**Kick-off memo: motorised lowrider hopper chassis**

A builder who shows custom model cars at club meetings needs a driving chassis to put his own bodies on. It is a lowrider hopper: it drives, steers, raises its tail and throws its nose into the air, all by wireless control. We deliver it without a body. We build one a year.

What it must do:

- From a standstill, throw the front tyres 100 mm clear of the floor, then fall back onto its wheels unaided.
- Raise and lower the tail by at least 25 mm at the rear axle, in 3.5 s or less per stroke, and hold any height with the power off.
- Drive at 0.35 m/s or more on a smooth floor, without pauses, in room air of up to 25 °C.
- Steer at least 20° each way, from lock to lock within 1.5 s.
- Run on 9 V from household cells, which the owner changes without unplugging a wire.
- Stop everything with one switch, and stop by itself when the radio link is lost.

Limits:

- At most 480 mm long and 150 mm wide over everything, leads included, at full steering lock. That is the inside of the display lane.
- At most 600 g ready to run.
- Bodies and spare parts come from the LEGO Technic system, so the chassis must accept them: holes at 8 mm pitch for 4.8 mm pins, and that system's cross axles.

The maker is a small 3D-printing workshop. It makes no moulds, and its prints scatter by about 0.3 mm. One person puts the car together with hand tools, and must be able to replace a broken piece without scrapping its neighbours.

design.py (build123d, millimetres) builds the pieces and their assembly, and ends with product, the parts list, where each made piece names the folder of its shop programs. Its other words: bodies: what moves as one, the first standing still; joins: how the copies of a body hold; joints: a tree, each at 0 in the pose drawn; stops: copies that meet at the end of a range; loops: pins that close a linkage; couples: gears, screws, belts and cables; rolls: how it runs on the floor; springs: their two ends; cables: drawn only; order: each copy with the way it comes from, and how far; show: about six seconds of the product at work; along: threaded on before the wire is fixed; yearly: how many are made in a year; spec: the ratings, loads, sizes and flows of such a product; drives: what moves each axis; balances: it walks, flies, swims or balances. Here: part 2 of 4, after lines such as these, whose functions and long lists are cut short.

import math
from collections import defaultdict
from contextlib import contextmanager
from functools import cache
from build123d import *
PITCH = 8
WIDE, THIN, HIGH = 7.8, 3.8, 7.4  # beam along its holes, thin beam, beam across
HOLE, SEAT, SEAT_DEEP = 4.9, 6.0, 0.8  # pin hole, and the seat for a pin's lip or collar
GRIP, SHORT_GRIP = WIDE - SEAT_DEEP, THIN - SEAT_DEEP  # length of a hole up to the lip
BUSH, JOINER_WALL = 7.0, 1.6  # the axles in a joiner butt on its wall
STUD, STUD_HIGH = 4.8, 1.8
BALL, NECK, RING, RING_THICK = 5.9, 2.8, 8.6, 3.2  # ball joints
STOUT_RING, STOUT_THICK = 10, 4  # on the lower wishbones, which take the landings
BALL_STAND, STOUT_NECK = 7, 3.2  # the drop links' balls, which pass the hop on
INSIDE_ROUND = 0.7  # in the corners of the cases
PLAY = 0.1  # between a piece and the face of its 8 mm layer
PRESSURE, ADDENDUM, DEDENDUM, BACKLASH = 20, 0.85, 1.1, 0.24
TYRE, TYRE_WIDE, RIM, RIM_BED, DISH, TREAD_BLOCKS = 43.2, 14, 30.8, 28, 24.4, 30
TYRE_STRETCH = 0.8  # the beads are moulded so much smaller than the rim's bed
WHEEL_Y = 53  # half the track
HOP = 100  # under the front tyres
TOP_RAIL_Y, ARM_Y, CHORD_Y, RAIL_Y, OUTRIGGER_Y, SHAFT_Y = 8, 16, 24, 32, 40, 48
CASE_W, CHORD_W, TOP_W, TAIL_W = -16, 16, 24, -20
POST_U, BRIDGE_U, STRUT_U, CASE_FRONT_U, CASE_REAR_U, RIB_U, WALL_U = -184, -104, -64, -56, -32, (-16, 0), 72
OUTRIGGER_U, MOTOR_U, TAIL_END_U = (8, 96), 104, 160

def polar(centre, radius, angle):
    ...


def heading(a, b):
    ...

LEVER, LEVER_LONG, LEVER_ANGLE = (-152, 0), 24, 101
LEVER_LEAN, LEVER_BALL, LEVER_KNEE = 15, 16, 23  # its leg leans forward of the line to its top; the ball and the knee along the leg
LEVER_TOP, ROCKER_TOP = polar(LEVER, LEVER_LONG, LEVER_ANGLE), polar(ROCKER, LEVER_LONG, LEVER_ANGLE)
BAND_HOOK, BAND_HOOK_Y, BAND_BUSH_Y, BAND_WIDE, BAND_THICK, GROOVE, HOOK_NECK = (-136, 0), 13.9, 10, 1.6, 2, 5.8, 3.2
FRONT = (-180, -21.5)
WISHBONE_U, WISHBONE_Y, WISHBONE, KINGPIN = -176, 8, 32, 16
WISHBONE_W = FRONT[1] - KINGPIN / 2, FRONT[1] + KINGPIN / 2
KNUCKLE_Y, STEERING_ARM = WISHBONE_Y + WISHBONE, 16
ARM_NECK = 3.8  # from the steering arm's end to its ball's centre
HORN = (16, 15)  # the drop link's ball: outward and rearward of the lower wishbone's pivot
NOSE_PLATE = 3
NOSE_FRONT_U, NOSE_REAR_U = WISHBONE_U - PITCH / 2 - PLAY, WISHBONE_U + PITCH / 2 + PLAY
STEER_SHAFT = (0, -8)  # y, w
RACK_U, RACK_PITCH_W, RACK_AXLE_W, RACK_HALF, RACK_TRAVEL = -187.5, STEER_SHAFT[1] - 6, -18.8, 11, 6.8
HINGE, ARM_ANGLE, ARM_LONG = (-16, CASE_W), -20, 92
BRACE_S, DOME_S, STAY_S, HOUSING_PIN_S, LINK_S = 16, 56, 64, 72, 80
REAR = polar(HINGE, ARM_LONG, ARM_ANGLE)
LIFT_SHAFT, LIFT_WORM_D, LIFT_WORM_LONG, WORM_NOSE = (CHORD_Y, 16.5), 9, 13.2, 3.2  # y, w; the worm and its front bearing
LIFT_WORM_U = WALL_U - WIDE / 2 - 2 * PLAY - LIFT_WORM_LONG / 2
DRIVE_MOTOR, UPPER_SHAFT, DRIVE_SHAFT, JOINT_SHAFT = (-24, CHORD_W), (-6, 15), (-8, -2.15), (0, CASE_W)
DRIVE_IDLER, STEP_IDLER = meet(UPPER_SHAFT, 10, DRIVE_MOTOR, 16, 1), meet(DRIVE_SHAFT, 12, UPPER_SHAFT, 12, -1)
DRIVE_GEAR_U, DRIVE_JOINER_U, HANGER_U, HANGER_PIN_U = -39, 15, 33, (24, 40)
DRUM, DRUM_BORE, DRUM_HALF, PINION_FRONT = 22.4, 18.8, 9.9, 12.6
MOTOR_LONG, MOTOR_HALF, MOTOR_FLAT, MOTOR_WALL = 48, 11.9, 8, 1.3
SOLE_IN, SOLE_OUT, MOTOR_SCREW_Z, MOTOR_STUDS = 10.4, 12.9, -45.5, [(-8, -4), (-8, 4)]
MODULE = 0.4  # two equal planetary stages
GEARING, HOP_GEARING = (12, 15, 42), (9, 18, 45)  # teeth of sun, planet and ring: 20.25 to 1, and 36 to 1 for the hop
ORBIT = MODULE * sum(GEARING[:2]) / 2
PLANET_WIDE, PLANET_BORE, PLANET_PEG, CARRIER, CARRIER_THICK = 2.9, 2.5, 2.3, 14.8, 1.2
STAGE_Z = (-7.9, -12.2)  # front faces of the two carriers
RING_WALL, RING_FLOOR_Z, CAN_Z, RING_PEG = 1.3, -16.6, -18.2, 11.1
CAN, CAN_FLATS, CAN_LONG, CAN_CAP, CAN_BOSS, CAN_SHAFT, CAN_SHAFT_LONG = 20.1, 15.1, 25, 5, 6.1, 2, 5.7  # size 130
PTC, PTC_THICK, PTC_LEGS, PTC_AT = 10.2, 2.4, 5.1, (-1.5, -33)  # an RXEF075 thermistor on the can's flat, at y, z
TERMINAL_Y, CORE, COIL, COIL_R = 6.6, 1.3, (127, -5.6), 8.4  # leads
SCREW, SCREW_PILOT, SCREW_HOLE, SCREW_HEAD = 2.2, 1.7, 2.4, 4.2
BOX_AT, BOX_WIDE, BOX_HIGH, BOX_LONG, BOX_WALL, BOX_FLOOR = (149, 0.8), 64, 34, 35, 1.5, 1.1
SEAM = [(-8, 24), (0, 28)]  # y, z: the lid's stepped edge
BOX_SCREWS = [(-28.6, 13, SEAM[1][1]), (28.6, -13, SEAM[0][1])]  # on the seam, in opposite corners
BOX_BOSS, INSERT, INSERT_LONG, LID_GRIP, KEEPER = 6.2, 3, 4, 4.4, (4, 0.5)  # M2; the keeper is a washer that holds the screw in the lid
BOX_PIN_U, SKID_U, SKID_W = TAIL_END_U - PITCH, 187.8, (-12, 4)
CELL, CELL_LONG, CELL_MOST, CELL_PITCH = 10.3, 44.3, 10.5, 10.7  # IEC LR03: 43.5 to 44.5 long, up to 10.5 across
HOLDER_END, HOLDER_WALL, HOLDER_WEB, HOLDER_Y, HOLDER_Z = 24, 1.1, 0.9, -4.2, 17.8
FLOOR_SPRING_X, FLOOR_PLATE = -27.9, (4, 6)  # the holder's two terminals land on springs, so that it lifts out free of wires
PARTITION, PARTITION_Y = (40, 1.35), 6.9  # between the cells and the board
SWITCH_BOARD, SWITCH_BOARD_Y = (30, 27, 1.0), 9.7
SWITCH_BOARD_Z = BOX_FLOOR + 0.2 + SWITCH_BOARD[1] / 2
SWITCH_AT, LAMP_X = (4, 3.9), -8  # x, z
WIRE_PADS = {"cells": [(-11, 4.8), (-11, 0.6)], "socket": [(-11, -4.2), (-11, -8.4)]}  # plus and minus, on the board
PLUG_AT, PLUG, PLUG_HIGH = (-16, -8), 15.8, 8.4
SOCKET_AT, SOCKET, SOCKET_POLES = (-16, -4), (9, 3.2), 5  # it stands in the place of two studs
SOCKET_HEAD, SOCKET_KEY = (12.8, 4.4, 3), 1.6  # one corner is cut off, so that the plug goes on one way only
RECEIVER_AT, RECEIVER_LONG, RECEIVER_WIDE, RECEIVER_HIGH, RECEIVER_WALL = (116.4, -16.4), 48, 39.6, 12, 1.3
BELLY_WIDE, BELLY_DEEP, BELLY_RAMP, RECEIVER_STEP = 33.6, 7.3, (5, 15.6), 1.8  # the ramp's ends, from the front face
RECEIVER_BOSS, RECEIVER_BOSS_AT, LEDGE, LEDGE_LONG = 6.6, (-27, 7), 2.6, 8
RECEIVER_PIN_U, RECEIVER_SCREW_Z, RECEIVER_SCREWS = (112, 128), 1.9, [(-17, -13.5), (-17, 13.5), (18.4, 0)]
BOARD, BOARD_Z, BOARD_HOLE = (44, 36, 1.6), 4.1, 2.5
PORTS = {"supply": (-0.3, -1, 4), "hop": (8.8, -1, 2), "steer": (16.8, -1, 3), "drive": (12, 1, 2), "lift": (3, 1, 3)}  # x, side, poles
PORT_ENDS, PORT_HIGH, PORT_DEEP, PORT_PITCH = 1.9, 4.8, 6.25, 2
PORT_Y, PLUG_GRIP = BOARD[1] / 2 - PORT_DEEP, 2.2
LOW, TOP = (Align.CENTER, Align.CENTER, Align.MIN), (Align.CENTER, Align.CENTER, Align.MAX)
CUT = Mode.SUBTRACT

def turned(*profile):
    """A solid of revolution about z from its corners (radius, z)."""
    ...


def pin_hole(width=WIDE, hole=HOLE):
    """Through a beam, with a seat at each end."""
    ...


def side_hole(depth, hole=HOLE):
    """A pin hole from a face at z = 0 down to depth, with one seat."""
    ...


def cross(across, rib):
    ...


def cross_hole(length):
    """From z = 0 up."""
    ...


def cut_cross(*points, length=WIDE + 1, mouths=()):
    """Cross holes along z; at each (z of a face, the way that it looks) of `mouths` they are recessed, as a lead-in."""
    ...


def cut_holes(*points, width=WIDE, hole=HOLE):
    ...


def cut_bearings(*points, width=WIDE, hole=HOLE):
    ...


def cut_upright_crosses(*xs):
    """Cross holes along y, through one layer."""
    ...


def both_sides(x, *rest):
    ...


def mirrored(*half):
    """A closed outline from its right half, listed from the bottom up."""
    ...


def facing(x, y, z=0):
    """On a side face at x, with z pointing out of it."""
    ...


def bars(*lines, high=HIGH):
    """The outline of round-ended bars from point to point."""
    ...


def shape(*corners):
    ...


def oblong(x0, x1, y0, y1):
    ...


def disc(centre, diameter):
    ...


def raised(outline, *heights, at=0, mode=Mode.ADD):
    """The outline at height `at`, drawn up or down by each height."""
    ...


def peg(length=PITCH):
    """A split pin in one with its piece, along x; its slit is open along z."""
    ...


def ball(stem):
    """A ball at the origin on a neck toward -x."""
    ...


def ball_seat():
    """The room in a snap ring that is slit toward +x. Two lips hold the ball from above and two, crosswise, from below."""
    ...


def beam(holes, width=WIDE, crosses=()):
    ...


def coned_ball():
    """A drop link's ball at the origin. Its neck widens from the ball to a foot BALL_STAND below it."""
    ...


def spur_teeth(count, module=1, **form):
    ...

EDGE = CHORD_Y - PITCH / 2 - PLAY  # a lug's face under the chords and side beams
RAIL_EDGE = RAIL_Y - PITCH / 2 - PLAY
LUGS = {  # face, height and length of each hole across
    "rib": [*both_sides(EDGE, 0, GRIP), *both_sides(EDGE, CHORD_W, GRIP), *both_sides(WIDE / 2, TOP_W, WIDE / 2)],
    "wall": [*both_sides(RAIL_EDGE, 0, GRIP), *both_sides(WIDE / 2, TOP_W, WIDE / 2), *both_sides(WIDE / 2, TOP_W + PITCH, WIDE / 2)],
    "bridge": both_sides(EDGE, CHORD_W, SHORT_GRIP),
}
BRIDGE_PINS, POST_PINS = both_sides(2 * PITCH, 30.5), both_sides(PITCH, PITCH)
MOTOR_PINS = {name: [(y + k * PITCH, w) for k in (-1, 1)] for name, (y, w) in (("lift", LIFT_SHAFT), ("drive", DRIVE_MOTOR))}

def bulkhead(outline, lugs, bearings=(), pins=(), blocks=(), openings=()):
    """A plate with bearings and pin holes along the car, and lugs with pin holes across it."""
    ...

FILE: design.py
def make_shaft_hanger():
    """Hangs between the upper rails, and carries both drive shafts and the idler between them."""
    with BuildPart() as part:
        add(Pos(0, TOP_W, HANGER_PIN_U[0] - HANGER_U) * Rot(0, -90, 0) * beam(3))
        raised(bars((UPPER_SHAFT, STEP_IDLER), (STEP_IDLER, DRIVE_SHAFT), (DRIVE_SHAFT, UPPER_SHAFT)), WIDE / 2, -WIDE / 2)
        raised(oblong(-WIDE / 2, WIDE / 2, STEP_IDLER[1], TOP_W - HIGH / 2 + 0.4), WIDE / 2, -WIDE / 2)
        cut_bearings(UPPER_SHAFT, DRIVE_SHAFT)
        cut_holes(STEP_IDLER)
    return part.part


def make_motor_wall():
    """Carries both red motors. An arm reaches round the lift worm to its front bearing."""
    edge, (right, top) = RAIL_EDGE - 0.5, MOTOR_PINS["lift"][1]
    low, shoulder = -HIGH / 2, DRIVE_MOTOR[1] + 3.4
    arch = [(3.5, low), (5, -2), (11, -2), (12.5, low)]  # over the crown wheel, when the tail is down
    outline = [*arch, *mirrored((edge, low), (edge, 4.2), (right, 13), (right, shoulder), (3.4, shoulder), (3.4, TOP_W + PITCH))]
    blocks = [bars(ends) for ends in MOTOR_PINS.values()]
    nose = LIFT_WORM_U - LIFT_WORM_LONG / 2 - 2 * PLAY - WORM_NOSE - WALL_U
    with BuildPart() as part:
        add(bulkhead(outline, LUGS["wall"], [LIFT_SHAFT, DRIVE_MOTOR, UPPER_SHAFT], [DRIVE_IDLER], blocks, [(7, 8, 9), (17, 5, HOLE), (-20, 7, HOLE)]))
        raised(oblong(LIFT_SHAFT[0] + LIFT_WORM_D / 2 + ADDENDUM + 0.4, right + HIGH / 2, top - PITCH, shoulder), WIDE / 2, nose)
        raised(bars((LIFT_SHAFT, (right - 0.5, top - 1))), WORM_NOSE, at=nose)
        cut_bearings((*LIFT_SHAFT, nose))
        cut_holes(*MOTOR_PINS["lift"], *MOTOR_PINS["drive"])
        with BuildSketch(Plane.YZ):  # the top lug is round
            with Locations((TOP_W + PITCH, 0)):
                Rectangle(PITCH, PITCH + 1, align=(Align.MIN, Align.CENTER))
                Ellipse(HIGH / 2 - PLAY, WIDE / 2 + PLAY, mode=CUT)
        extrude(amount=PITCH, both=True, mode=CUT)
    return part.part


def make_bridge():
    x, y = BRIDGE_PINS[1]
    legs = [oblong(*sorted((s * (EDGE - SHORT_GRIP + 0.3), s * (EDGE - 0.3))), CHORD_W, y) for s in (-1, 1)]
    seat = CHORD_W + HIGH / 2 + PLAY / 2  # its ledges lie on the chords, so that it can't turn on its pins
    ledges = [oblong(*sorted((s * (EDGE - 1), s * (CHORD_Y + 3))), seat, seat + 2) for s in (-1, 1)]
    return bulkhead(mirrored((x, y - 2), (x, y + 2)), LUGS["bridge"], pins=BRIDGE_PINS, blocks=[*legs, *ledges, oblong(-x - 3.9, x + 3.9, y + 2.6, y + 4.2)])


POST_HALF = 1.5 * PITCH - PLAY


def post_end():
    """Two pin holes, and a cross hole for the post's upright axle."""
    with BuildPart() as part:
        raised(bars(both_sides(PITCH, 0), high=WIDE), WIDE / 2, -WIDE / 2)
        fillet(part.edges().filter_by(Plane.XY), 0.4)
        cut_holes(*both_sides(PITCH, 0))
        cut_upright_crosses(0)
    return part.part


def make_post_top():
    return post_end()


def make_post_foot():
    """It has a collar round each of its two long pins."""
    with BuildPart() as part:
        add(post_end())
        with Locations(*both_sides(PITCH, 0, -WIDE / 2)):
            add(turned((HOLE / 2, -THIN), (BUSH / 2 - 0.3, -THIN), (BUSH / 2, 0.3 - THIN), (BUSH / 2, 0.5), (SEAT / 2, 0.5), (SEAT / 2, 0), (HOLE / 2, -0.6)))
    return part.part


def make_post_middle():
    """A barrel across the post, with a pin hole at each end."""
    with BuildPart() as part:
        Cylinder(HIGH / 2, 2 * POST_HALF, rotation=(0, 90, 0))
        Box(2 * (POST_HALF - 1.5), WIDE, WIDE)
        fillet(part.edges().filter_by(Axis.X).filter_by(lambda edge: edge.length > PITCH), 1.2)
        with Locations(facing(-POST_HALF, 0), facing(POST_HALF, 0)):
            add(side_hole(GRIP), mode=CUT)
        with Locations(*both_sides(POST_HALF - GRIP - 0.55, 0)):  # room for the pin's lip
            Box(1.3, SEAT, WIDE, mode=CUT)
        cut_upright_crosses(0)
    return part.part


WISHBONE_PIVOTS = [(s * WISHBONE_Y, w) for s in (-1, 1) for w in WISHBONE_W]
CLEVIS = PITCH / 2 + PLAY, 1.5 * PITCH - PLAY  # its inner and outer face, either side of the lower chord
EAR = RACK_HALF + RACK_TRAVEL, RACK_HALF + RACK_TRAVEL + THIN  # the rack stops on the inner faces
NOSE_FRONT_HOLES = [(RAIL_EDGE, 0, POST_U - NOSE_FRONT_U, GRIP), (CLEVIS[1], 0, WISHBONE_U - NOSE_FRONT_U, WIDE), (EAR[1], RACK_AXLE_W, RACK_U - NOSE_FRONT_U, THIN)]
NOSE_REAR_HOLES = [(CLEVIS[1], 0, WISHBONE_U + k * PITCH - NOSE_REAR_U, WIDE) for k in (1, 2)]


def cut_side_holes(holes):
    for x, y, z, depth in holes:
        with Locations(facing(x, y, z), facing(-x, y, z)):
            add(side_hole(depth), mode=CUT)


def make_nose_frame():
    """Its rear face is z = 0. It carries the steering shaft, the rack and the wishbones' front ends."""
    bottom = WISHBONE_W[0] - HIGH / 2
    with BuildPart() as part:
        raised(shape(*mirrored((11.7, bottom), (EAR[1] + 0.3, RACK_AXLE_W - 4), (EAR[1] + 0.3, -8), (RAIL_EDGE - 0.3, -4.1), (RAIL_EDGE - 0.3, 4.1))), -NOSE_PLATE)
        for s in (-1, 1):
            raised(oblong(*sorted((s * RAIL_EDGE, s * (RAIL_EDGE - GRIP))), -HIGH / 2, HIGH / 2), -WIDE)
            raised(oblong(*sorted((s * EAR[0], s * EAR[1])), RACK_AXLE_W - HIGH / 2, RACK_AXLE_W + HIGH / 2), RACK_U - NOSE_FRONT_U - HIGH / 2)
            raised(oblong(*sorted((s * CLEVIS[0], s * CLEVIS[1])), -HIGH / 2, PITCH + HIGH / 2), WIDE)
        cut_side_holes(NOSE_FRONT_HOLES)
        with Locations(*both_sides(RAIL_EDGE - GRIP - 0.55, 0)):
            Box(1.3, SEAT, 2 * NOSE_PLATE, mode=CUT)
        cut_holes(*[(x, y, WIDE / 2) for x, y in POST_PINS])
        with Locations(STEER_SHAFT, *both_sides(15, -8), (0, -22)):
            Cylinder(HOLE / 2, NOSE_PLATE, align=TOP, mode=CUT)
        cut_cross(*WISHBONE_PIVOTS)
    return part.part


def make_nose_yoke():
    """Its front face is z = 0. It carries the wishbones' rear ends; the steering shaft passes through its fork."""
    bottom, inner, outer = WISHBONE_W[0] - HIGH / 2, CLEVIS[0] + 0.3, CLEVIS[1] - 0.3
    with BuildPart() as part:
        raised(shape(*mirrored((outer, bottom), (outer, 0), (inner, 0), (inner, STEER_SHAFT[1] - 4.4))), NOSE_PLATE)
        for s in (-1, 1):
            raised(oblong(*sorted((s * CLEVIS[0], s * CLEVIS[1])), -HIGH / 2, HIGH / 2), 2 * WIDE)
        cut_side_holes(NOSE_REAR_HOLES)
        with Locations((0, -21.5)):
            Cylinder(4.5, NOSE_PLATE, align=LOW, mode=CUT)
        cut_cross(*WISHBONE_PIVOTS)
    return part.part


# ---------------------------------------------------------------- front suspension
HORN_FACE, HORN_DEEP = HORN[0] - BALL_STAND, 6.6
WISHBONE_EYE = (WISHBONE, FRONT[0] - WISHBONE_U)


def wishbone(horn):
    """x outward from its pivot, y rearward; the ring takes the knuckle's ball. The drop link's ball is in one with the horn."""
    eye = WISHBONE_EYE
    with BuildPart() as part:
        with BuildSketch():
            Polygon((0, -3.6), (WISHBONE - 9, -3.6), (eye[0] - 3, eye[1] - 2), (eye[0] - 2, eye[1] + 3), (WISHBONE - 9, 2.6), (0, 3.6), align=None)
            if not horn:
                with Locations((12, 0), (19, -0.3)):
                    Circle(1.7, mode=CUT)
        extrude(amount=(STOUT_THICK if horn else RING_THICK) / 2, both=True)
        Cylinder(HIGH / 2, WIDE, rotation=(90, 0, 0))
        Cylinder(HOLE / 2, WIDE, rotation=(90, 0, 0), mode=CUT)
        with Locations(eye):
            Cylinder((STOUT_RING if horn else RING) / 2, STOUT_THICK if horn else RING_THICK)
            add(ball_seat(), mode=CUT)
        if horn:
            with Locations((HORN_FACE - THIN / 2, HORN[1] / 2)):
                Box(THIN - 0.4, HORN[1], HORN_DEEP)
            with Locations(Location((HORN_FACE - THIN, HORN[1], 0), (0, 90, 0))):
                Cylinder(BUSH / 2, THIN, align=LOW)
            with Locations(facing(*HORN)):
                add(coned_ball())
    return part.part


def make_upper_wishbone():
    return wishbone(False)


def make_lower_wishbone():
    return wishbone(True)


def make_knuckle():
    """The wheel turns about z; x points forward, y along the kingpin."""
    with BuildPart() as part:
        Cylinder(HIGH / 2 - 0.1, WIDE)
        extrude(shape((0, -2.8), (STEERING_ARM - ARM_NECK, -1.6), (STEERING_ARM - ARM_NECK, 1.6), (0, 2.8)), amount=1.7, both=True)
        with Locations(*[Location((0, s * KINGPIN / 2), s * 90) for s in (-1, 1)]):
            add(ball(KINGPIN / 2 - 2))
        with Locations((STEERING_ARM, 0)):
            add(ball(8))
        cut_holes((0, 0))
    return part.part


DROP_TOP, DROP_TOP_Y, DROP_BAR = polar(LEVER, LEVER_BALL, LEVER_ANGLE + LEVER_LEAN), 1.75 * PITCH + THIN / 2 + BALL_STAND, 4.4
DROP_LONG = math.dist((*DROP_TOP, DROP_TOP_Y), (WISHBONE_U + HORN[1], WISHBONE_W[0], WISHBONE_Y + HORN[0]))


def make_drop_link():
    """A ribbed bar with a snap ring at each end."""
    start = RING / 2 - 0.7
    with BuildPart() as part:
        extrude(Plane.YZ.offset(start) * cross(DROP_BAR, 2), amount=DROP_LONG - 2 * start)
        with Locations(Location((0, 0), 180), (DROP_LONG, 0)):
            Cylinder(RING / 2, RING_THICK)
            add(ball_seat(), mode=CUT)
    return part.part


def make_track_rod():
    """From the eye on the rack to the ring on the knuckle; the eye is waisted, so that the rod can sway."""
    mouth = HOLE / 2 + 0.15
    with BuildPart() as part:
        with BuildSketch():
            Rectangle(WISHBONE, 4, align=(Align.MIN, Align.CENTER))
            Circle(HIGH / 2)
            with Locations((WISHBONE, 0)):
                Circle(RING / 2)
        extrude(amount=RING_THICK / 2, both=True)
        add(turned((0, -RING_THICK / 2), (mouth, -RING_THICK / 2), (HOLE / 2, 0), (mouth, RING_THICK / 2), (0, RING_THICK / 2)), mode=CUT)
        with Locations((WISHBONE, 0)):
            add(ball_seat(), mode=CUT)
    return part.part


def make_band():
    """Stretched from the hook pin at the origin to the bush."""
    span = math.hypot(math.dist(BAND_HOOK, ROCKER_TOP), BAND_HOOK_Y - BAND_BUSH_Y)
    with BuildPart() as part:
        with BuildSketch():
            for grow, mode in ((BAND_THICK, Mode.ADD), (0, CUT)):
                small, large = HOOK_NECK / 2 + grow, GROOVE / 2 + grow
                lean = math.degrees(math.acos((small - large) / span))
                with BuildLine(mode=Mode.PRIVATE) as loop:
                    hook = CenterArc((0, 0), small, lean, 360 - 2 * lean)
                    bush = CenterArc((span, 0), large, -lean, 2 * lean)
                    Line(hook @ 1, bush @ 0)
                    Line(bush @ 1, hook @ 0)
                make_face(loop.edges(), mode=mode)
        extrude(amount=BAND_WIDE / 2, both=True)
    return part.part


# ---------------------------------------------------------------- swing arm
ARM_EDGE = ARM_Y - PITCH / 2 - PLAY
DOME, DOME_CENTRE, DOME_MOUTH, DOME_WALL = 18.4, -2.5, -7, 1.4  # its centre and mouth, from its axles


def make_arm_brace():
    with BuildPart() as part:
        Box(2 * ARM_EDGE, HIGH - 0.6, 2)
        raised(disc((0, 0), HIGH), WIDE / 2, -WIDE / 2)
        with Locations(*[Location((s * ARM_EDGE, 0), 90 - 90 * s) for s in (-1, 1)]):
            Cylinder(HIGH / 2, 2, rotation=(0, 90, 0), align=TOP)
            add(peg())
        cut_bearings((0, 0))
    return part.part


def make_dome():
    """The ball housing round the arm shaft's bearing; it opens forward."""
    outer, inner, end = DOME / 2, DOME / 2 - DOME_WALL, WIDE / 2
    on_ball = lambda radius, z: (math.sqrt(radius**2 - (z - DOME_CENTRE) ** 2), z)
    with BuildPart() as part:
        with BuildSketch(Plane.XZ):
            with BuildLine():
                skin = ThreePointArc(*[on_ball(outer, z) for z in (DOME_MOUTH, DOME_CENTRE, end)])
                hollow = ThreePointArc(*[on_ball(inner, z) for z in (DOME_MOUTH, DOME_CENTRE, end - DOME_WALL)])
                Polyline(skin @ 1, (HOLE / 2, end), (HOLE / 2, -end), (HIGH / 2, -end), (HIGH / 2, end - DOME_WALL), hollow @ 1)
                Line(hollow @ 0, skin @ 0)
            make_face()
        revolve(axis=Axis.Z)
        with Locations(*[facing(s * ARM_EDGE, 0) for s in (-1, 1)]):
            Cylinder(BUSH / 2, THIN + DOME_WALL, align=TOP)
            with Locations((0, 0, -PITCH / 2)):
                add(cross_hole(PITCH), mode=CUT)
    return part.part


def make_bearing_block():
    """A bearing for the arm's shaft along z, with a cross socket toward each cheek."""
    half = ARM_EDGE - PITCH / 2
    with BuildPart() as part:
        Cylinder(HIGH / 2 - PLAY, 2 * half, rotation=(0, 90, 0))
        Cylinder(WIDE / 2, WIDE)
        cut_bearings((0, 0))
        with Locations(facing(THIN - half, 0), facing(half - THIN, 0)):
            add(cross_hole(PITCH), mode=CUT)
    return part.part


CHEEK = DRUM_HALF + 2 * PLAY  # the faces beside the differential
CHEEK_FRAME, CHEEK_BAR, CHEEK_RIB = [(71, 3), (74, 9.5), (87, 11), (95, 2.5)], 2.4, 2.4  # the open frame's upper corners along the arm


def make_axle_cheek():
    """One side of the axle housing: x runs along the arm from its hinge, z outward from the face under the arm's beam."""
    sockets, bearing = [(STAY_S, 0), (HOUSING_PIN_S, 0)], (ARM_LONG, 0)
    with BuildPart() as part:
        with BuildSketch() as frame:
            outline = Polygon(*[(s, -high) for s, high in CHEEK_FRAME], *CHEEK_FRAME[::-1], align=None)
            offset(outline, -CHEEK_BAR, kind=Kind.INTERSECTION, mode=CUT)
        raised(frame.sketch, CHEEK - ARM_EDGE, CHEEK_RIB)
        raised(bars(((0, 0), (LINK_S, 0)), high=PITCH), CHEEK_RIB, mode=CUT)  # room for the beam
        raised(bars((sockets[1], bearing)), CHEEK - ARM_EDGE)
        raised(bars(sockets), -THIN)
        raised(disc(bearing, PITCH), CHEEK - ARM_EDGE, EDGE - ARM_EDGE)
        cut_cross(*sockets)
        cut_bearings(bearing, width=2 * PITCH)
    return part.part


# ---------------------------------------------------------------- wheels: z points outward
FLANGE = TYRE_WIDE / 2 - 1.2
HUB_IN, HUB_OUT = KNUCKLE_Y + PITCH / 2 + PLAY - WHEEL_Y, 3


def make_rim():
    side, bed = TYRE_WIDE / 2, RIM_BED / 2
    with BuildPart() as part:
        half = [(bed - 1.4, 0.7), (bed - 1.25, side), (RIM / 2 - 0.4, side), (RIM / 2, side - 0.4), (RIM / 2, FLANGE), (bed, FLANGE)]
        add(turned((0, HUB_OUT), (BUSH / 2, HUB_OUT), (BUSH / 2 + 0.1, 0.7), *half, *[(r, -z) for r, z in half[::-1]], (BUSH / 2 + 0.35, -0.7), (BUSH / 2 + 0.2, HUB_IN), (0, HUB_IN)))
        with PolarLocations(PITCH, 6):
            Cylinder(HOLE / 2, 2, mode=CUT)
        cut_cross((0, 0), length=2 * HUB_OUT + 1)
        add(turned((0, HUB_IN), (HOLE / 2 + 0.3, HUB_IN), (HOLE / 2 + 0.3, -HUB_OUT), (1.1, 0.6 - HUB_OUT), (0, 0.6 - HUB_OUT)), mode=CUT)
    return part.part


def make_dish():
    side = TYRE_WIDE / 2
    with BuildPart() as part:
        with BuildSketch(Plane.XZ):
            with BuildLine():
                RadiusArc((DISH / 2, side - 1.4), (BUSH / 2, side + 0.5), -40)
                Polyline((BUSH / 2, side + 0.5), (3, side - 0.2), (0, side - 0.2), (0, HUB_OUT + PLAY), (BUSH / 2, HUB_OUT + PLAY), (BUSH / 2 + 0.1, side - 0.8))
                RadiusArc((BUSH / 2 + 0.1, side - 0.8), (DISH / 2, side - 2.6), 40)
                Line((DISH / 2, side - 2.6), (DISH / 2, side - 1.4))
            make_face()
        revolve(axis=Axis.Z)
        cut_cross((0, 0), length=20)
    return part.part


def make_tyre():
    side, bead, crown = TYRE_WIDE / 2, (RIM_BED - TYRE_STRETCH) / 2, TYRE / 2
    half = [(crown, 4.2), (crown - 0.5, 5.9), (crown - 1.8, side), (RIM / 2 + 0.5, side), (RIM / 2 + 0.1, FLANGE - 0.05), (bead, FLANGE - 0.05), (bead, 3.6), (RIM / 2 + 0.6, 4.4), (crown - 3.3, 4.4), (crown - 2.5, 3.4)]
    with BuildPart() as part:
        add(turned(*half, *[(r, -z) for r, z in half[::-1]]))
        for s in (-1, 1):  # shoulder grooves, staggered from side to side
            with Locations((0, 0, s * (side + 1.2) / 2 + s)):
                with PolarLocations(crown, TREAD_BLOCKS, (s + 1) * 90 / TREAD_BLOCKS):
                    Box(1.6, 1.3, side + 0.8, mode=CUT)
    return part.part


# ---------------------------------------------------------------- gear motor
RING_PEGS = [polar((0, 0), RING_PEG, 45 + 90 * k) for k in range(4)]
PEG_SLOT = (3.8, 3.1)  # four radial slots centre the ring gear by its pegs, and take its torque
PLANET_PEGS = [polar((0, 0), ORBIT, 120 * k) for k in range(3)]
SOLE_FLOOR = SOLE_OUT - 1
LEAD_SLOT = (CORE - 0.1, 3)  # in the rear wall; it pinches the core, as strain relief
LEAD_ENDS, LEAD_END_Z = [(-3.6, -2.9), (0, TERMINAL_Y - 0.2 - CORE / 2)], CAN_Z - CAN_LONG - 1  # on the thermistor's leg, and on a terminal


def octagon(half, flat):
    return shape((half, -flat), (half, flat), (flat, half), (-flat, half), (-half, flat), (-half, -flat), (-flat, -half), (flat, -half))


def over_sole(half, front=0, back=-MOTOR_LONG - 3, out=20, gap=0):
    """The room outside the sole's inner face."""
    with BuildPart() as room:
        with BuildSketch(Plane.XZ):
            Polygon((SOLE_IN - gap, front), (SOLE_IN - gap, back), (out, back), (out, front), align=None)
        extrude(amount=half, both=True)
    return room.part

def make_motor_base():
    """The nose with its pin holes, and the sole with its rim, ten bosses and long rib."""
    with BuildPart() as part:
        raised(octagon(MOTOR_HALF, MOTOR_FLAT), WIDE / 2, -WIDE / 2, at=-WIDE / 2)
        add(over_sole(MOTOR_FLAT - PLAY, 0, -MOTOR_LONG, SOLE_OUT))
        with BuildSketch(Plane.YZ.offset(SOLE_OUT)):
            with Locations((0, -MOTOR_LONG / 2 - 0.1)):
                Rectangle(2 * MOTOR_FLAT - 2.6, MOTOR_LONG - 2.2)
            with Locations(*[(y, -PITCH * k) for y in (-4, 4) for k in range(1, 6)]):
                Circle(1.7, mode=CUT)
            with Locations((0, -25.5)):
                SlotOverall(32, 1.4, rotation=90, mode=CUT)
            with Locations((0, -4)):
                SlotOverall(3.6, 1.4, rotation=90, mode=CUT)
            with Locations((0, -7.6)):
                Rectangle(6, 1.2, mode=CUT)
            with Locations((0, MOTOR_SCREW_Z - 2)):  # the screw's head lies in a gap of the rim
                SlotCenterToCenter(4, SCREW_HEAD + 0.4, rotation=90)
        extrude(amount=SOLE_FLOOR - SOLE_OUT, mode=CUT)
        with Locations((0, 0, -WIDE / 2)):
            with PolarLocations(PITCH, 3, 90, 270):
                add(pin_hole(), mode=CUT)
            cut_bearings((PITCH - 0.6, 0), hole=3.1)
            cut_bearings(*[polar((0, 0), 6.7, 45 + 90 * k) for k in range(4)], (8.3, -3.9), (8.3, 3.9), hole=2.4)
            Cylinder(BUSH / 2 + 0.15, WIDE, mode=CUT)
        with BuildSketch():
            with PolarLocations(RING_PEG, len(RING_PEGS), 45):
                SlotOverall(*PEG_SLOT)
        extrude(amount=-WIDE, mode=CUT)
        with Locations(facing(SOLE_IN, 0, MOTOR_SCREW_Z)):
            Cylinder(SCREW_HOLE / 2, 3, align=LOW, mode=CUT)
    return part.part


def make_motor_cover():
    floor = MOTOR_WALL - MOTOR_LONG
    with BuildPart() as room:
        raised(octagon(MOTOR_HALF - MOTOR_WALL, MOTOR_FLAT - MOTOR_WALL * math.tan(math.pi / 8)), floor)
        fillet(room.edges(), INSIDE_ROUND)
    with BuildPart() as part:
        raised(octagon(MOTOR_HALF, MOTOR_FLAT), WIDE - MOTOR_LONG, at=-WIDE)
        add(room.part, mode=CUT)
        raised(oblong(9, MOTOR_HALF + 1, -MOTOR_FLAT - 0.2, MOTOR_FLAT + 0.2), floor + WIDE, at=-WIDE, mode=CUT)  # open for the sole
        raised(oblong(4, SOLE_IN + 1, -2.4, 2.4), CAN_Z - CAN_LONG - 2 * PLAY - floor, at=floor)  # screw boss
        with Locations((0, 0, floor)):
            Cylinder(2.5, CAN_Z - CAN_LONG - 1.5 - 2 * PLAY - floor, align=LOW)  # keeps the can forward
        add(over_sole(MOTOR_FLAT + 3, gap=0.02), mode=CUT)
        with Locations(*[(x, y, -MOTOR_LONG) for x, y in MOTOR_STUDS]):
            Cylinder(STUD / 2, STUD_HIGH, align=TOP)
        with Locations(*[(x, y, -MOTOR_LONG) for x, y in LEAD_ENDS]):
            Box(*LEAD_SLOT, MOTOR_WALL, align=LOW, mode=CUT)
        with Locations(facing(SOLE_FLOOR - 7, 0, MOTOR_SCREW_Z)):
            Cylinder(SCREW_PILOT / 2, 8, align=LOW, mode=CUT)
    return part.part


def ring_gear(teeth):
    deep = -WIDE - CAN_Z
    with BuildPart() as part:
        with BuildSketch() as outline:
            Circle(MODULE * teeth / 2 + RING_WALL)
            for angle in (45, 135):
                SlotCenterToCenter(2 * RING_PEG, 3, rotation=angle)
        raised(outline.sketch, deep, at=CAN_Z)
        extrude(Pos(0, 0, RING_FLOOR_Z) * spur_teeth(teeth, MODULE, addendum=1.15, dedendum=0.75, backlash=-0.3), amount=deep, mode=CUT)
        with Locations((0, 0, STAGE_Z[0] - CARRIER_THICK)):
            Cone(MODULE * (teeth / 2 + 1.2), MODULE * (teeth / 2 + 1.5), 2, align=LOW, mode=CUT)
        Cylinder(CAN_BOSS / 2 + 0.05, 2 * MOTOR_LONG, mode=CUT)
        with Locations(*[(x, y, -WIDE) for x, y in RING_PEGS]):
            Cylinder(1.4, 2.5, align=LOW)
        with Locations(*both_sides(CAN_FLATS / 2 + 0.65, 0, CAN_Z)):  # cheeks on the can's flats
            Box(1.2, 7, 3, align=TOP)
    return part.part


def make_ring_gear():
    return ring_gear(GEARING[2])


def make_hop_ring_gear():
    return ring_gear(HOP_GEARING[2])


def carrier_disc():
    """Its front face is z = 0."""
    with BuildPart() as part:
        Cylinder(CARRIER / 2, CARRIER_THICK, align=TOP)
        with Locations(*[(x, y, -CARRIER_THICK) for x, y in PLANET_PEGS]):
            Cylinder(PLANET_PEG / 2, PLANET_WIDE + PLAY, align=TOP)
    return part.part


def make_output_carrier():
    with BuildPart() as part:
        add(carrier_disc())
        Cylinder(BUSH / 2 - 0.03, WIDE, align=LOW)
        with Locations((0, 0, 0.2)):
            add(cross_hole(PITCH), mode=CUT)
    return part.part


def sun_carrier(teeth):
    with BuildPart() as part:
        add(carrier_disc())
        extrude(spur_teeth(teeth, MODULE), amount=PLANET_WIDE + PLAY / 2)
        with Locations((0, 0, -CARRIER_THICK)):  # it runs on the tip of the motor's shaft
            Cylinder(CAN_SHAFT / 2 + PLAY, 1.05, align=LOW, mode=CUT)
    return part.part


def make_sun_carrier():
    return sun_carrier(GEARING[0])


def make_hop_sun_carrier():
    return sun_carrier(HOP_GEARING[0])


def small_gear(teeth, bore):
    with BuildPart() as part:
        extrude(spur_teeth(teeth, MODULE), amount=PLANET_WIDE)
        Cylinder(bore / 2, PITCH, mode=CUT)
    return part.part


def make_planet():
    return small_gear(GEARING[1], PLANET_BORE)


def make_hop_planet():
    return small_gear(HOP_GEARING[1], PLANET_BORE)


def make_pinion():
    return small_gear(GEARING[0], CAN_SHAFT - 0.03)


def make_hop_pinion():
    return small_gear(HOP_GEARING[0], CAN_SHAFT - 0.03)


def make_can():
    with BuildPart() as part:
        for top, length, inset in ((0, CAN_LONG - CAN_CAP, 0), (CAN_CAP - CAN_LONG, CAN_CAP, 1)):
            with BuildSketch(Plane.XY.offset(top)):
                Circle((CAN - inset) / 2)
                Rectangle(CAN_FLATS - inset, CAN + 1, mode=Mode.INTERSECT)
            extrude(amount=-length)
        fillet(part.faces().sort_by(Axis.Z)[-1].edges(), 0.9)
        Cylinder(CAN_BOSS / 2, 1.6, align=LOW)
        Cylinder(CAN_SHAFT / 2 + 0.02, 5.2, mode=CUT)
        with Locations((0, 0, -CAN_LONG)):
            Cylinder(CAN_BOSS / 2, 1.5, align=TOP)
            with Locations((0, -TERMINAL_Y), (0, TERMINAL_Y)):
                Box(2, 0.4, 3, align=TOP)  # terminals
    return part.part


def make_can_shaft():
    with BuildPart() as part:
        with Locations((0, 0, -2.5)):
            Cylinder(CAN_SHAFT / 2, CAN_SHAFT_LONG + 2.5, align=LOW)
        chamfer(part.edges().group_by(Axis.Z)[-1], 0.2)
    return part.part


def make_thermistor():
    """In series with the winding, in the motor's coordinates: one leg goes to a terminal, the other to the lead."""
    x, (y, z), wire = -(CAN_FLATS + PTC_THICK) / 2, PTC_AT, 0.5
    beside = 0.2 + wire / 2 - TERMINAL_Y
    legs = [(y - PTC_LEGS / 2, [(-3, beside), (0.9, beside)]), (y + PTC_LEGS / 2, [LEAD_ENDS[0]])]
    with BuildPart() as part:
        with Locations((x, y, z)):
            Cylinder(PTC / 2, PTC_THICK, rotation=(0, 90, 0))
        fillet(part.edges().filter_by(GeomType.CIRCLE), 0.6)
        for root, run in legs:
            with BuildLine() as leg:
                FilletPolyline((x, root, z - 1), *[(*at, LEAD_END_Z) for at in ((x, root), *run)], radius=0.6)
            with BuildSketch(Plane((x, root, z - 1))):
                Circle(wire / 2)
            sweep(path=leg.line)
    return part.part


def tapping_screw(length):
    with BuildPart() as part:
        add(turned((0, -length), (0.2, -length), (SCREW / 2, 1.76 - length), (SCREW / 2, 0), (SCREW_HEAD / 2, 0), (SCREW_HEAD / 2, 1.06), (1.4, 1.83), (0, 1.83)))
        with Locations((0, 0, 1.83)):
            Box(2.2, 0.5, 2, mode=CUT)
            Box(0.5, 2.2, 2, mode=CUT)
    return part.part


def make_screw():
    return tapping_screw(6.5)


def make_lid_screw():
    return tapping_screw(9.5)


def make_captive_screw():
    with BuildPart() as part:
        add(turned((0, -8), (0.75, -8), (1, -7.76), (1, 0), (2, 0), (2, 0.7), (1.2, 1.6), (0, 1.6)))
        with Locations((0, 0, 1.6)):
            Box(2, 0.5, 1.8, mode=CUT)
            Box(0.5, 2, 1.8, mode=CUT)
    return part.part


def make_keeper():
    return turned((1, 0), (KEEPER[0] / 2, 0), (KEEPER[0] / 2, KEEPER[1]), (1, KEEPER[1]))


def make_insert():
    return turned((1, -INSERT_LONG), (INSERT / 2, -INSERT_LONG), (INSERT / 2, 0), (1, 0))


LEAD_BLOCK = [(8, -13.5), (15.6, -13.5), (15.6, 2.3), (12.2, 4), (12.2, 6.8), (8, 6.8)]
LEAD_BLOCK_SLOTS, LEAD_BLOCK_SLOT = [(11.4, -9.3, 3.4), (11.4, -1.6, 3.4), (10.6, 3.8, 2)], 1.2  # x, y and length; width


def make_lead_block():
    """Sits on the two studs behind a motor and guards its lead; x rearward, y up."""
    with BuildPart() as part:
        raised(shape(*LEAD_BLOCK), HIGH / 2, -HIGH / 2)
        for _, y in MOTOR_STUDS:
            with Locations(Location((0, y, 0), (0, 90, 0))):
                Cylinder(BUSH / 2 - 0.1, 8.5, align=LOW)
                Cylinder(STUD / 2 - 0.04, 4, align=LOW, mode=CUT)
        for x, y, length in LEAD_BLOCK_SLOTS:
            with Locations((x, y)):
                Box(LEAD_BLOCK_SLOT, length, HIGH, mode=CUT)
    return part.part


# ---------------------------------------------------------------- battery box
BOX_LUG = CHORD_Y - PITCH / 2 - PLAY  # its face, against the tail beams
SKID_LUG = BOX_LUG  # clear of the screwdriver
CELL_Y = (CELL_MOST + HOLDER_WEB + PLAY) / 2
FLOOR_SPRINGS = [(FLOOR_SPRING_X, HOLDER_Y + s * CELL_Y) for s in (1, -1)]  # minus, plus


def before_seam():
    """All that lies on the case's side of the seam."""
    (low_y, low_z), (high_y, high_z) = SEAM
    with BuildPart() as room:
        with BuildSketch(Plane.YZ):
            Polygon((-40, -20), (40, -20), (40, high_z), (high_y, high_z), (low_y, low_z), (-40, low_z), align=None)
        extrude(amount=60, both=True)
    return room.part


def cup(wide, high, deep, wall, floor):
    """An open box on z = 0."""
    with BuildPart() as room:
        with Locations((0, 0, floor)):
            Box(wide - 2 * wall, high - 2 * wall, deep, align=LOW)
        fillet(room.edges(), INSIDE_ROUND)
    with BuildPart() as part:
        Box(wide, high, deep, align=LOW)
        add(room.part, mode=CUT)
    return part.part


def corner_boss(x, y):
    """Round toward the inside of the box, and run into both walls."""
    with BuildSketch() as outline:
        with Locations((x - math.copysign(0.3, x), y + math.copysign(0.1, y))):
            Rectangle(BOX_BOSS - 0.6, BOX_BOSS + 0.2)
        fillet(outline.vertices().sort_by_distance((0, 0, 0))[0], 3)
    return outline.sketch


def make_battery_case():
    deep, lug_y = SEAM[1][1], TAIL_W - BOX_AT[1]
    half, thick = SWITCH_BOARD[0] / 2, SWITCH_BOARD[2]
    with BuildPart() as part:
        add(cup(BOX_WIDE, BOX_HIGH, deep, BOX_WALL, BOX_FLOOR))
        with BuildSketch(Plane.XY.offset(BOX_FLOOR)):
            with Locations((0, PARTITION_Y + PARTITION[1] / 2)):
                Rectangle(*PARTITION)
        extrude(amount=deep - BOX_FLOOR)
        for s in (-1, 1):  # grooved posts for the board's edges, and ribs that guide the cell holder
            raised(oblong(*sorted((s * (half - 1), s * (half + 1.6))), PARTITION_Y + 0.6, BOX_HIGH / 2 - 1), 11)
            raised(oblong(*sorted((s * (HOLDER_END + 1.6), s * (HOLDER_END + 3.4))), 1 - BOX_HIGH / 2, 3.4 - BOX_HIGH / 2), 22)
        with BuildSketch(Plane.XY.offset(BOX_FLOOR)):
            with Locations((0, SWITCH_BOARD_Y + thick / 2)):
                Rectangle(2 * half + 0.3, thick + 0.3)
        extrude(amount=10, mode=CUT)
        for x, y, z in BOX_SCREWS:
            raised(corner_boss(x, y), z)
        with Locations(*[(x, y, BOX_FLOOR) for x, y in FLOOR_SPRINGS]):  # seats for the springs' plates
            Box(FLOOR_PLATE[0] + 1.2, FLOOR_PLATE[1] + 1.2, 0.8, align=LOW)
            Box(*FLOOR_PLATE, 0.8, align=LOW, mode=CUT)
        add(before_seam(), mode=Mode.INTERSECT)
        for x, y, z in BOX_SCREWS:
            with Locations((x, y)):
                Cylinder(1.5, z - INSERT_LONG - 2.7, align=LOW, mode=CUT)
            with Locations((x, y, z)):
                Cylinder(INSERT / 2, INSERT_LONG + 1.2, align=TOP, mode=CUT)
        taken = [SOCKET_AT, BOX_SCREWS[1][:2]]
        with Locations(*[(x, y) for x in range(-28, 29, PITCH) for y in range(-12, 12, PITCH) if all(math.dist((x, y), at) > STUD for at in taken)]):
            Cylinder(STUD / 2, STUD_HIGH, align=TOP)
            Cylinder(1.4, STUD_HIGH, align=TOP, mode=CUT)
        for s in (-1, 1):  # lugs for the tail beams
            raised(oblong(*sorted((s * BOX_LUG, s * (BOX_LUG - SHORT_GRIP))), lug_y - HIGH / 2, 0.5 - BOX_HIGH / 2), TAIL_END_U - BOX_AT[0] + HIGH / 2, -1.2)
            with Locations(facing(s * BOX_LUG, lug_y, BOX_PIN_U - BOX_AT[0])):
                add(side_hole(SHORT_GRIP), mode=CUT)
            with Locations(facing(s * (BOX_LUG - THIN), lug_y, TAIL_END_U - BOX_AT[0])):
                add(cross_hole(PITCH), mode=CUT)
        with Locations((SWITCH_AT[0], SWITCH_BOARD_Y + SWITCH_BOARD[2] + 2.2)):
            Box(5, 2.5, 2 * BOX_FLOOR, mode=CUT)
        with Locations((LAMP_X, SWITCH_BOARD_Y + SWITCH_BOARD[2] + 1.2)):
            Cylinder(1, 2 * BOX_FLOOR, mode=CUT)
        with Locations(SOCKET_AT):
            Box(*SOCKET, 2 * BOX_FLOOR, mode=CUT)
    return part.part


def make_battery_lid():
    """Built on its own back: z runs forward from the box's rear face."""
    deep, screws = BOX_LONG - SEAM[0][1], [(-x, y, BOX_LONG - z) for x, y, z in BOX_SCREWS]
    with BuildPart() as part:
        add(cup(BOX_WIDE, BOX_HIGH, deep, BOX_WALL, BOX_FLOOR))
        raised(oblong(-0.65, 0.65, SWITCH_BOARD_Y - 1, BOX_HIGH / 2 - 1), BOX_LONG - SWITCH_BOARD_Z - SWITCH_BOARD[1] / 2 - 2 * PLAY)  # keeps the board in its grooves
        for x, y, z in screws:
            raised(corner_boss(x, y), z)
        add(Pos(0, 0, BOX_LONG) * Rot(0, 180, 0) * before_seam(), mode=CUT)
        for x, y, z in screws:
            with Locations((x, y)):
                Cylinder(2.2, z - LID_GRIP, align=LOW, mode=CUT)
                Cylinder(SCREW_HOLE / 2, deep, align=LOW, mode=CUT)
            with Locations((x, y, z)):
                Cylinder(KEEPER[0] / 2 + PLAY, KEEPER[1], align=TOP, mode=CUT)
        for s in (-1, 1):  # lugs for the skids
            for w in SKID_W:
                raised(oblong(*sorted((s * SKID_LUG, s * (SKID_LUG - THIN))), w - BOX_AT[1] - 3.2, w - BOX_AT[1] + 3.2), BOX_AT[0] + BOX_LONG - SKID_U - 3.4)
                with Locations(facing(s * (SKID_LUG - THIN - 0.5), w - BOX_AT[1], BOX_AT[0] + BOX_LONG - SKID_U)):
                    add(cross_hole(PITCH), mode=CUT)
    return part.part


CELLS = [(CELL_Y, -CELL_PITCH), (CELL_Y, 0), (CELL_Y, CELL_PITCH), (-CELL_Y, CELL_PITCH), (-CELL_Y, 0), (-CELL_Y, -CELL_PITCH)]  # in series
CONTACT_WIDE, CONTACT_THICK, BUTTON, CLIP_GAP, CLIP_LEG = 6.4, 0.4, 0.8, 1, 3.2
SADDLE = 3  # thick
HOLDER_EDGE, HOLDER_FRONT = 4.85, 3.7  # from a cell's axis to the end wall's edge; the front one leaves room for the wires
SPRING_PRESS = 0.3  # the springs are drawn as fitted: in the holder 5.5 long when free and 1.9 to 2.9 behind a cell, on the floor 8 and 5.1


def on_end(end, at, edge):
    """On the inner face of one of the holder's end walls, with y toward this edge of it."""
    inward = Vector(-end, 0, 0)
    return Location(Plane((end * HOLDER_END, *at), x_dir=Vector(edge).cross(inward), z_dir=inward))


def make_cell_holder():
    """x along the cells; three lie on each side of its web, in saddles. The web's rear edge bears on the lid, and its foot stops on the floor."""
    front, back, outside = -CELL_PITCH - HOLDER_FRONT, CELL_PITCH + HOLDER_EDGE, HOLDER_END + (CLIP_GAP + HOLDER_WALL) / 2
    with BuildPart() as part:
        with BuildSketch(Plane.XZ):
            with Locations(*both_sides(outside - HOLDER_WALL / 2, (front + back) / 2)):
                Rectangle(HOLDER_WALL, back - front)
        extrude(amount=CELL_Y + HOLDER_EDGE, both=True)
        with BuildSketch(Plane.XZ):
            with Locations(*both_sides(HOLDER_END / 2, (front + back) / 2)):
                Rectangle(SADDLE, back - front - 1)
        extrude(amount=3.4, both=True)
        with Locations(*[(0, y, z) for y, z in CELLS]):
            Cylinder(CELL_MOST / 2, CELL_LONG, rotation=(0, 90, 0), mode=CUT)
        with BuildSketch(Plane.XZ):
            Polygon(*mirrored((PITCH - 2, BOX_FLOOR + 2 * PLAY - HOLDER_Z), (PITCH, front + 0.3), (HOLDER_END + 0.5, front + 0.3), (HOLDER_END + 0.5, back - 0.3), (HOLDER_END - 2, back - 0.3), (HOLDER_END - 3, BOX_LONG - BOX_FLOOR - HOLDER_Z)), align=None)
        extrude(amount=HOLDER_WEB / 2, both=True)
    return part.part


def coil_spring(base, tip, length):
    return turned((base - 0.6, 0), (base, 0), (tip, length + SPRING_PRESS), (tip - 0.6, length + SPRING_PRESS))


def contact(spring=None, button=None):
    """A plate on the holder's end wall at z = 0, clipped over its edge, with a conical spring, a button or both at these x.

    With only one of them it is a terminal, and its clip ends in a flag.
    """
    link = None not in (spring, button)
    edge, back = HOLDER_EDGE if link else HOLDER_FRONT, -CLIP_GAP - CONTACT_THICK
    foot, flag = edge - CLIP_LEG, back if link else back - FLOOR_PLATE[0] - 0.4
    with BuildPart() as part:
        with BuildSketch(Plane.YZ):
            inside = [(-CONTACT_WIDE / 2, 0), (edge, 0), (edge, -CLIP_GAP), (foot - CONTACT_THICK, -CLIP_GAP)]
            end = [(foot - CONTACT_THICK, back)] if link else [(foot - CONTACT_THICK, flag), (foot, flag), (foot, back)]
            Polygon(*inside, *end, (edge + CONTACT_THICK, back), (edge + CONTACT_THICK, CONTACT_THICK), (-CONTACT_WIDE / 2, CONTACT_THICK), align=None)
        extrude(amount=(CONTACT_WIDE + CELL_PITCH * link) / 2, both=True)
        if spring is not None:
            with Locations((spring, 0, CONTACT_THICK)):
                add(coil_spring(3, 2.1, 2 * (HOLDER_END - CONTACT_THICK) - BUTTON - CELL_LONG))
        if button is not None:
            with Locations((button, 0, CONTACT_THICK)):
                Cylinder(1.7, BUTTON, align=LOW)
    return part.part


def make_double_contact():
    return contact(CELL_PITCH / 2, -CELL_PITCH / 2)


def make_left_double_contact():
    return contact(-CELL_PITCH / 2, CELL_PITCH / 2)


def make_spring_contact():
    return contact(spring=0)


def make_button_contact():
    return contact(button=0)


FLOOR_TAB = 2.6  # high


def make_floor_contact():
    """A plate with a solder tab, and a spring that reaches a terminal's flag."""
    flag = HOLDER_Z - CELL_PITCH - HOLDER_FRONT + CLIP_LEG - BOX_FLOOR
    with BuildPart() as part:
        Box(FLOOR_PLATE[0] + 0.08, FLOOR_PLATE[1] + 0.08, CONTACT_THICK, align=LOW)
        with Locations((0, (FLOOR_PLATE[1] - CONTACT_THICK) / 2 - PLAY)):
            Box(1.6, CONTACT_THICK, FLOOR_TAB, align=LOW)
        with Locations((0, 0, CONTACT_THICK)):
            add(coil_spring(1.9, 1.3, flag - CONTACT_THICK))
    return part.part


def make_cell():
    with BuildPart() as part:
        add(turned((0, 0), (4.75, 0), (CELL / 2, 0.5), (CELL / 2, 42.6), (4.75, 43.1), (1.85, 43.1), (1.85, CELL_LONG), (0, CELL_LONG)))
    return part.part


SWITCH_PINS, SWITCH_LEGS = (-2, 0, 2), (-4.1, 4.1)
SWITCH_ON_BOARD = SWITCH_AT[0], SWITCH_BOARD_Z - SWITCH_AT[1]  # the board's y runs forward


def make_switch_board():
    with BuildPart() as part:
        Box(*SWITCH_BOARD, align=LOW)
        for row, hole in ((SWITCH_PINS, 0.9), (SWITCH_LEGS, 1.5)):
            with Locations(*[(SWITCH_ON_BOARD[0] + x, SWITCH_ON_BOARD[1]) for x in row]):
                Cylinder(hole / 2, 4, mode=CUT)
        with Locations(*WIRE_PADS["cells"], *WIRE_PADS["socket"]):
            Cylinder(0.85 / 2, 4, mode=CUT)
    return part.part


def make_switch_body():
    with BuildPart() as part:
        Box(8.6, 4.5, 4.4, align=LOW)
        with Locations((0, 2.25, 2.2)):
            Box(4.2, 2, 1.7, mode=CUT)
        with Locations(*[(x, 0) for x in SWITCH_PINS]):
            Box(0.6, 0.4, 2, align=TOP)
        with Locations(*[(x, 0) for x in SWITCH_LEGS]):
            Box(0.3, 1.1, 2, align=TOP)
    return part.part


def make_switch_lever():
    with BuildPart() as part:
        with Locations((-1, 1.3, 2.2)):
            Box(2, 4.95, 1.5, align=(Align.CENTER, Align.MIN, Align.CENTER))
    return part.part


def socket_head(grow=0):
    x, y = SOCKET_HEAD[0] / 2 + grow, SOCKET_HEAD[1] / 2 + grow
    return shape((-x, -y), (x, -y), (x, y - SOCKET_KEY), (x - SOCKET_KEY, y), (-x, y))


def make_box_socket():
    """Its keyed head stands on the studded face, toward -z; two solder tabs stand inside the case."""
    with BuildPart() as part:
        with BuildSketch():
            Rectangle(SOCKET[0] + 0.08, SOCKET[1] + 0.08)
        extrude(amount=BOX_FLOOR)
        extrude(socket_head(), amount=-SOCKET_HEAD[2])
        with GridLocations(SOCKET_POLES, 0, 2, 1):
            Box(0.4, 1.2, BOX_FLOOR + 1.2, align=LOW)
            Cylinder(0.5, SOCKET_HEAD[2], align=TOP, mode=CUT)
    return part.part


def make_plug():
    """A stacking plug over the socket's head and two studs, with a pin for each pole; it lies toward -z."""
    with BuildPart() as part:
        Box(PLUG, PLUG, PLUG_HIGH, align=TOP)
        fillet(part.edges().filter_by(Axis.Z), 0.6)
        with Locations(*both_sides(PITCH / 2, -PITCH / 2)):
            Cylinder(STUD / 2 + PLAY, STUD_HIGH + 0.2, align=TOP, mode=CUT)
        extrude(Pos(0, PITCH / 2) * socket_head(-0.04), amount=-SOCKET_HEAD[2] - PLAY, mode=CUT)
        with Locations(*both_sides(SOCKET_POLES / 2, PITCH / 2, -0.4)):
            Cylinder(0.5, SOCKET_HEAD[2], align=TOP)
    return part.part


# ---------------------------------------------------------------- receiver
RECEIVER_RIM = RECEIVER_HIGH - RECEIVER_WALL
RECEIVER_LUGS = [(u - RECEIVER_AT[0], s * RECEIVER_WIDE / 2, TAIL_W - RECEIVER_AT[1]) for u in RECEIVER_PIN_U for s in (-1, 1)]


def port_wide(poles):
    return poles * PORT_PITCH + PORT_ENDS


def port_pins(poles):
    return [(k - (poles - 1) / 2) * PORT_PITCH for k in range(poles)]


def belly(inset=0):
    """The narrower, deep part of the receiver, between the tail beams."""
    front, (start, end) = -RECEIVER_LONG / 2, BELLY_RAMP
    with BuildPart() as part:
        with BuildSketch(Plane.XZ):
            Polygon((front, 0), (front + start, 0), (front + end, -BELLY_DEEP), (-front, -BELLY_DEEP), (-front, BOARD_Z + 2 * inset), (front, BOARD_Z + 2 * inset), align=None)
            if inset:
                offset(amount=-inset, kind=Kind.INTERSECTION)
        extrude(amount=BELLY_WIDE / 2 - inset, both=True)
        if inset:
            fillet(part.edges(), INSIDE_ROUND)
    return part.part


def make_receiver_tray():
    front, side, wall = -RECEIVER_LONG / 2, RECEIVER_WIDE / 2, RECEIVER_WALL
    sill, (boss_x, boss_z) = RECEIVER_STEP + wall, RECEIVER_BOSS_AT
    with BuildPart() as bosses:  # round the screws, cut off where the belly ends
        for centre in RECEIVER_SCREWS:
            raised(disc(centre, 6.4), BOARD_Z, -BELLY_DEEP)
        add(belly(), mode=Mode.INTERSECT)
    with BuildPart() as part:
        add(belly())
        with Locations((0, 0, sill)):
            Box(RECEIVER_LONG, RECEIVER_WIDE, BOARD_Z, align=LOW, mode=CUT)
        with Locations((0, 0, RECEIVER_STEP)):
            add(cup(RECEIVER_LONG, RECEIVER_WIDE, RECEIVER_RIM - RECEIVER_STEP, wall, wall))
        add(belly(wall), mode=CUT)
        add(bosses.part)
        with Locations(*[(x, y, RECEIVER_SCREW_Z) for x, y in RECEIVER_SCREWS]):
            Cylinder(2.3, RECEIVER_HIGH, align=TOP, mode=CUT)
            Cylinder(SCREW_HOLE / 2, BOARD_Z, align=LOW, mode=CUT)
        for s in (-1, 1):  # a window for the sockets of each side
            ends = [x + k * (port_wide(poles) / 2 + 0.2) for x, port_side, poles in PORTS.values() if port_side == s for k in (-1, 1)]
            with Locations(((min(ends) + max(ends)) / 2, s * side, BOARD_Z + BOARD[2])):
                Box(max(ends) - min(ends), 2 * wall + 1, RECEIVER_HIGH, align=LOW, mode=CUT)
        for x, y, z in RECEIVER_LUGS:
            raised(oblong(x - 4, x + 4, *sorted((y, y - math.copysign(THIN, y)))), RECEIVER_STEP, -BELLY_DEEP)
            with Locations(Location((x, y - math.copysign(THIN / 2 - PLAY, y), z), (90, 0, 0))):
                add(pin_hole(THIN), mode=CUT)
        for s in (-1, 1):  # ahead of the tail beams each side is recessed between two ribs, over a ledge
            raised(oblong(front, front + LEDGE_LONG, *sorted((s * side, s * (side + LEDGE)))), wall, at=RECEIVER_STEP)
            for x in (front, front + LEDGE_LONG / 2 - wall / 2):
                raised(oblong(x, x + 1, *sorted((s * side, s * (side + LEDGE / 2)))), RECEIVER_RIM - sill - 1.5, at=sill)
        with Locations((front, 0, (sill + RECEIVER_RIM - wall) / 2)):  # three sunk panels in the front
            with GridLocations(0, PITCH, 1, 3):
                Box(1, PITCH - wall, RECEIVER_RIM - wall - sill, mode=CUT)
        with Locations((boss_x, -side, boss_z)):  # the round boss, on its web
            Cylinder(RECEIVER_BOSS / 2, HIGH, rotation=(-90, 0, 0), align=LOW)
        raised(oblong(boss_x, front, 1 - side, HIGH - 1 - side), boss_z + 2 - RECEIVER_STEP, at=RECEIVER_STEP)
    return part.part


def make_receiver_lid():
    """Its underside is z = 0; its posts press the board on the tray."""
    post = RECEIVER_RIM - BOARD_Z - BOARD[2]
    with BuildPart() as part:
        Box(RECEIVER_LONG, RECEIVER_WIDE, RECEIVER_WALL, align=LOW)
        for centre in RECEIVER_SCREWS:
            raised(disc(centre, 4.8), -post)
        with Locations(*[(x, y, -post) for x, y in RECEIVER_SCREWS]):
            Cylinder(SCREW_PILOT / 2, post + RECEIVER_WALL, align=LOW, mode=CUT)
    return part.part


def make_receiver_board():
    with BuildPart() as part:
        Box(*BOARD, align=LOW)
        with Locations(*RECEIVER_SCREWS):
            Cylinder(BOARD_HOLE / 2, 4, mode=CUT)
        with Locations(*[(x + pin, side * PORT_Y) for x, side, poles in PORTS.values() for pin in port_pins(poles)]):
            Cylinder(0.75 / 2, 4, mode=CUT)
    return part.part


def plug_nose(poles, grow=0):
    """The part of a lead's plug that enters the socket, with its key on top."""
    with BuildPart() as nose:
        with Locations((0, PORT_DEEP, PORT_HIGH / 2)):
            Box(port_wide(poles) - 1.2 + grow, 5, 3.4, align=(Align.CENTER, Align.MAX, Align.CENTER))
            Box(1.2, 3.5, PORT_HIGH / 2, align=(Align.CENTER, Align.MAX, Align.MIN))
    return nose.part


def lead_socket(poles):
    """It stands on the board over its pins; its mouth looks along +y."""
    with BuildPart() as part:
        with Locations((0, PORT_DEEP)):
            Box(port_wide(poles), 7.6, PORT_HIGH, align=(Align.CENTER, Align.MAX, Align.MIN))
        add(plug_nose(poles), mode=CUT)
        with GridLocations(PORT_PITCH, 0, poles, 1):
            Box(0.5, 0.5, 3.4, align=TOP)
    return part.part


def lead_plug(poles):
    with BuildPart() as part:
        add(plug_nose(poles, 0.04))
        with Locations((0, PORT_DEEP, PORT_HIGH / 2)):
            Box(port_wide(poles) - PLAY, PLUG_GRIP, PORT_HIGH - 0.3, align=(Align.CENTER, Align.MIN, Align.CENTER))
    return part.part


PORT_NAMES = {2: "Lead", 3: "Worm lead", 4: "Supply lead"}  # by their poles


def make_lead_socket():
    return lead_socket(2)


def make_worm_lead_socket():
    return lead_socket(3)


def make_supply_lead_socket():
    return lead_socket(4)


def make_lead_plug():
    return lead_plug(2)


def make_worm_lead_plug():
    return lead_plug(3)


def make_supply_lead_plug():
    return lead_plug(4)


# ================================================================ layout, in the order of assembly
NOSE_UP = math.degrees(math.asin(HOP / math.dist(FRONT, REAR))) + heading(FRONT, REAR)
POSE = Pos(0, 0, TYRE / 2) * Rot(0, NOSE_UP, 0) * Pos(-REAR[0], 0, -REAR[1])
AHEAD, BEHIND, ABOVE, BELOW, LEFT, RIGHT = (-1, 0, 0), (1, 0, 0), (0, 0, 1), (0, 0, -1), (0, -1, 0), (0, 1, 0)
SIDES = {-1: "left", 1: "right"}
HALF, QUARTER = PITCH / 2, PITCH / 4
FLIP = Rot(180, 0, 0)

places, bodies, joins, joints, loops, couples, stops, springs = defaultdict(list), defaultdict(list, frame=[]), [], [], [], [], [], []
steps, motors = [[]], {}


def flat(at, y, angle=0):
    """In a side plane: x lies at this angle in (u, w), z points left."""
    return Pos(at[0], y, at[1]) * Rot(90, 0, 0) * Rot(0, 0, angle)


def across(at, y, s, angle=0):
    """On side s at the distance y from the middle, with z pointing outward."""
    return flat(at, s * y, angle) * (FLIP if s > 0 else Pos())


def along(u, at=(0, 0), spin=0):
    """In a cross-section: x lies at this angle in (y, w), z points rearward."""
    return Location(Plane((u, *at), x_dir=RIGHT, z_dir=BEHIND)) * Rot(0, 0, spin)


def point(place):
    return [round(v, 4) for v in (POSE * place).position]


def aim(way):
    return [round(v, 6) for v in (Rot(0, NOSE_UP, 0) * Pos(way)).position]


def z_of(place):
    return Plane(place).z_dir


def put(name, place, way=None, body="frame", snap=(), press=(), **step):
    """One copy of a piece: its place, the way it comes from, its body, and what it snaps or is pressed into."""
    places[name].append(POSE * place)
    copy = f"{name}-{len(places[name])}"
    bodies[body].append(copy)
    joins.extend([[copy, other, "snap"] for other in snap] + [[copy, other, "press"] for other in press])
    if step.pop("with_last", False):
        steps[-1][-1]["put"].append(copy)
    else:
        steps[-1].append({"put": [copy], **coming(way), **step})
    return copy


def coming(way):
    """From one way, or by a list of straight moves that are told from the piece's place outward."""
    if isinstance(way, list):
        return {"path": [aim(move) for move in way]}
    return {} if way is None else {"from": aim(way), "travel": 420 if abs(Vector(way).X) > 0.5 else 130}
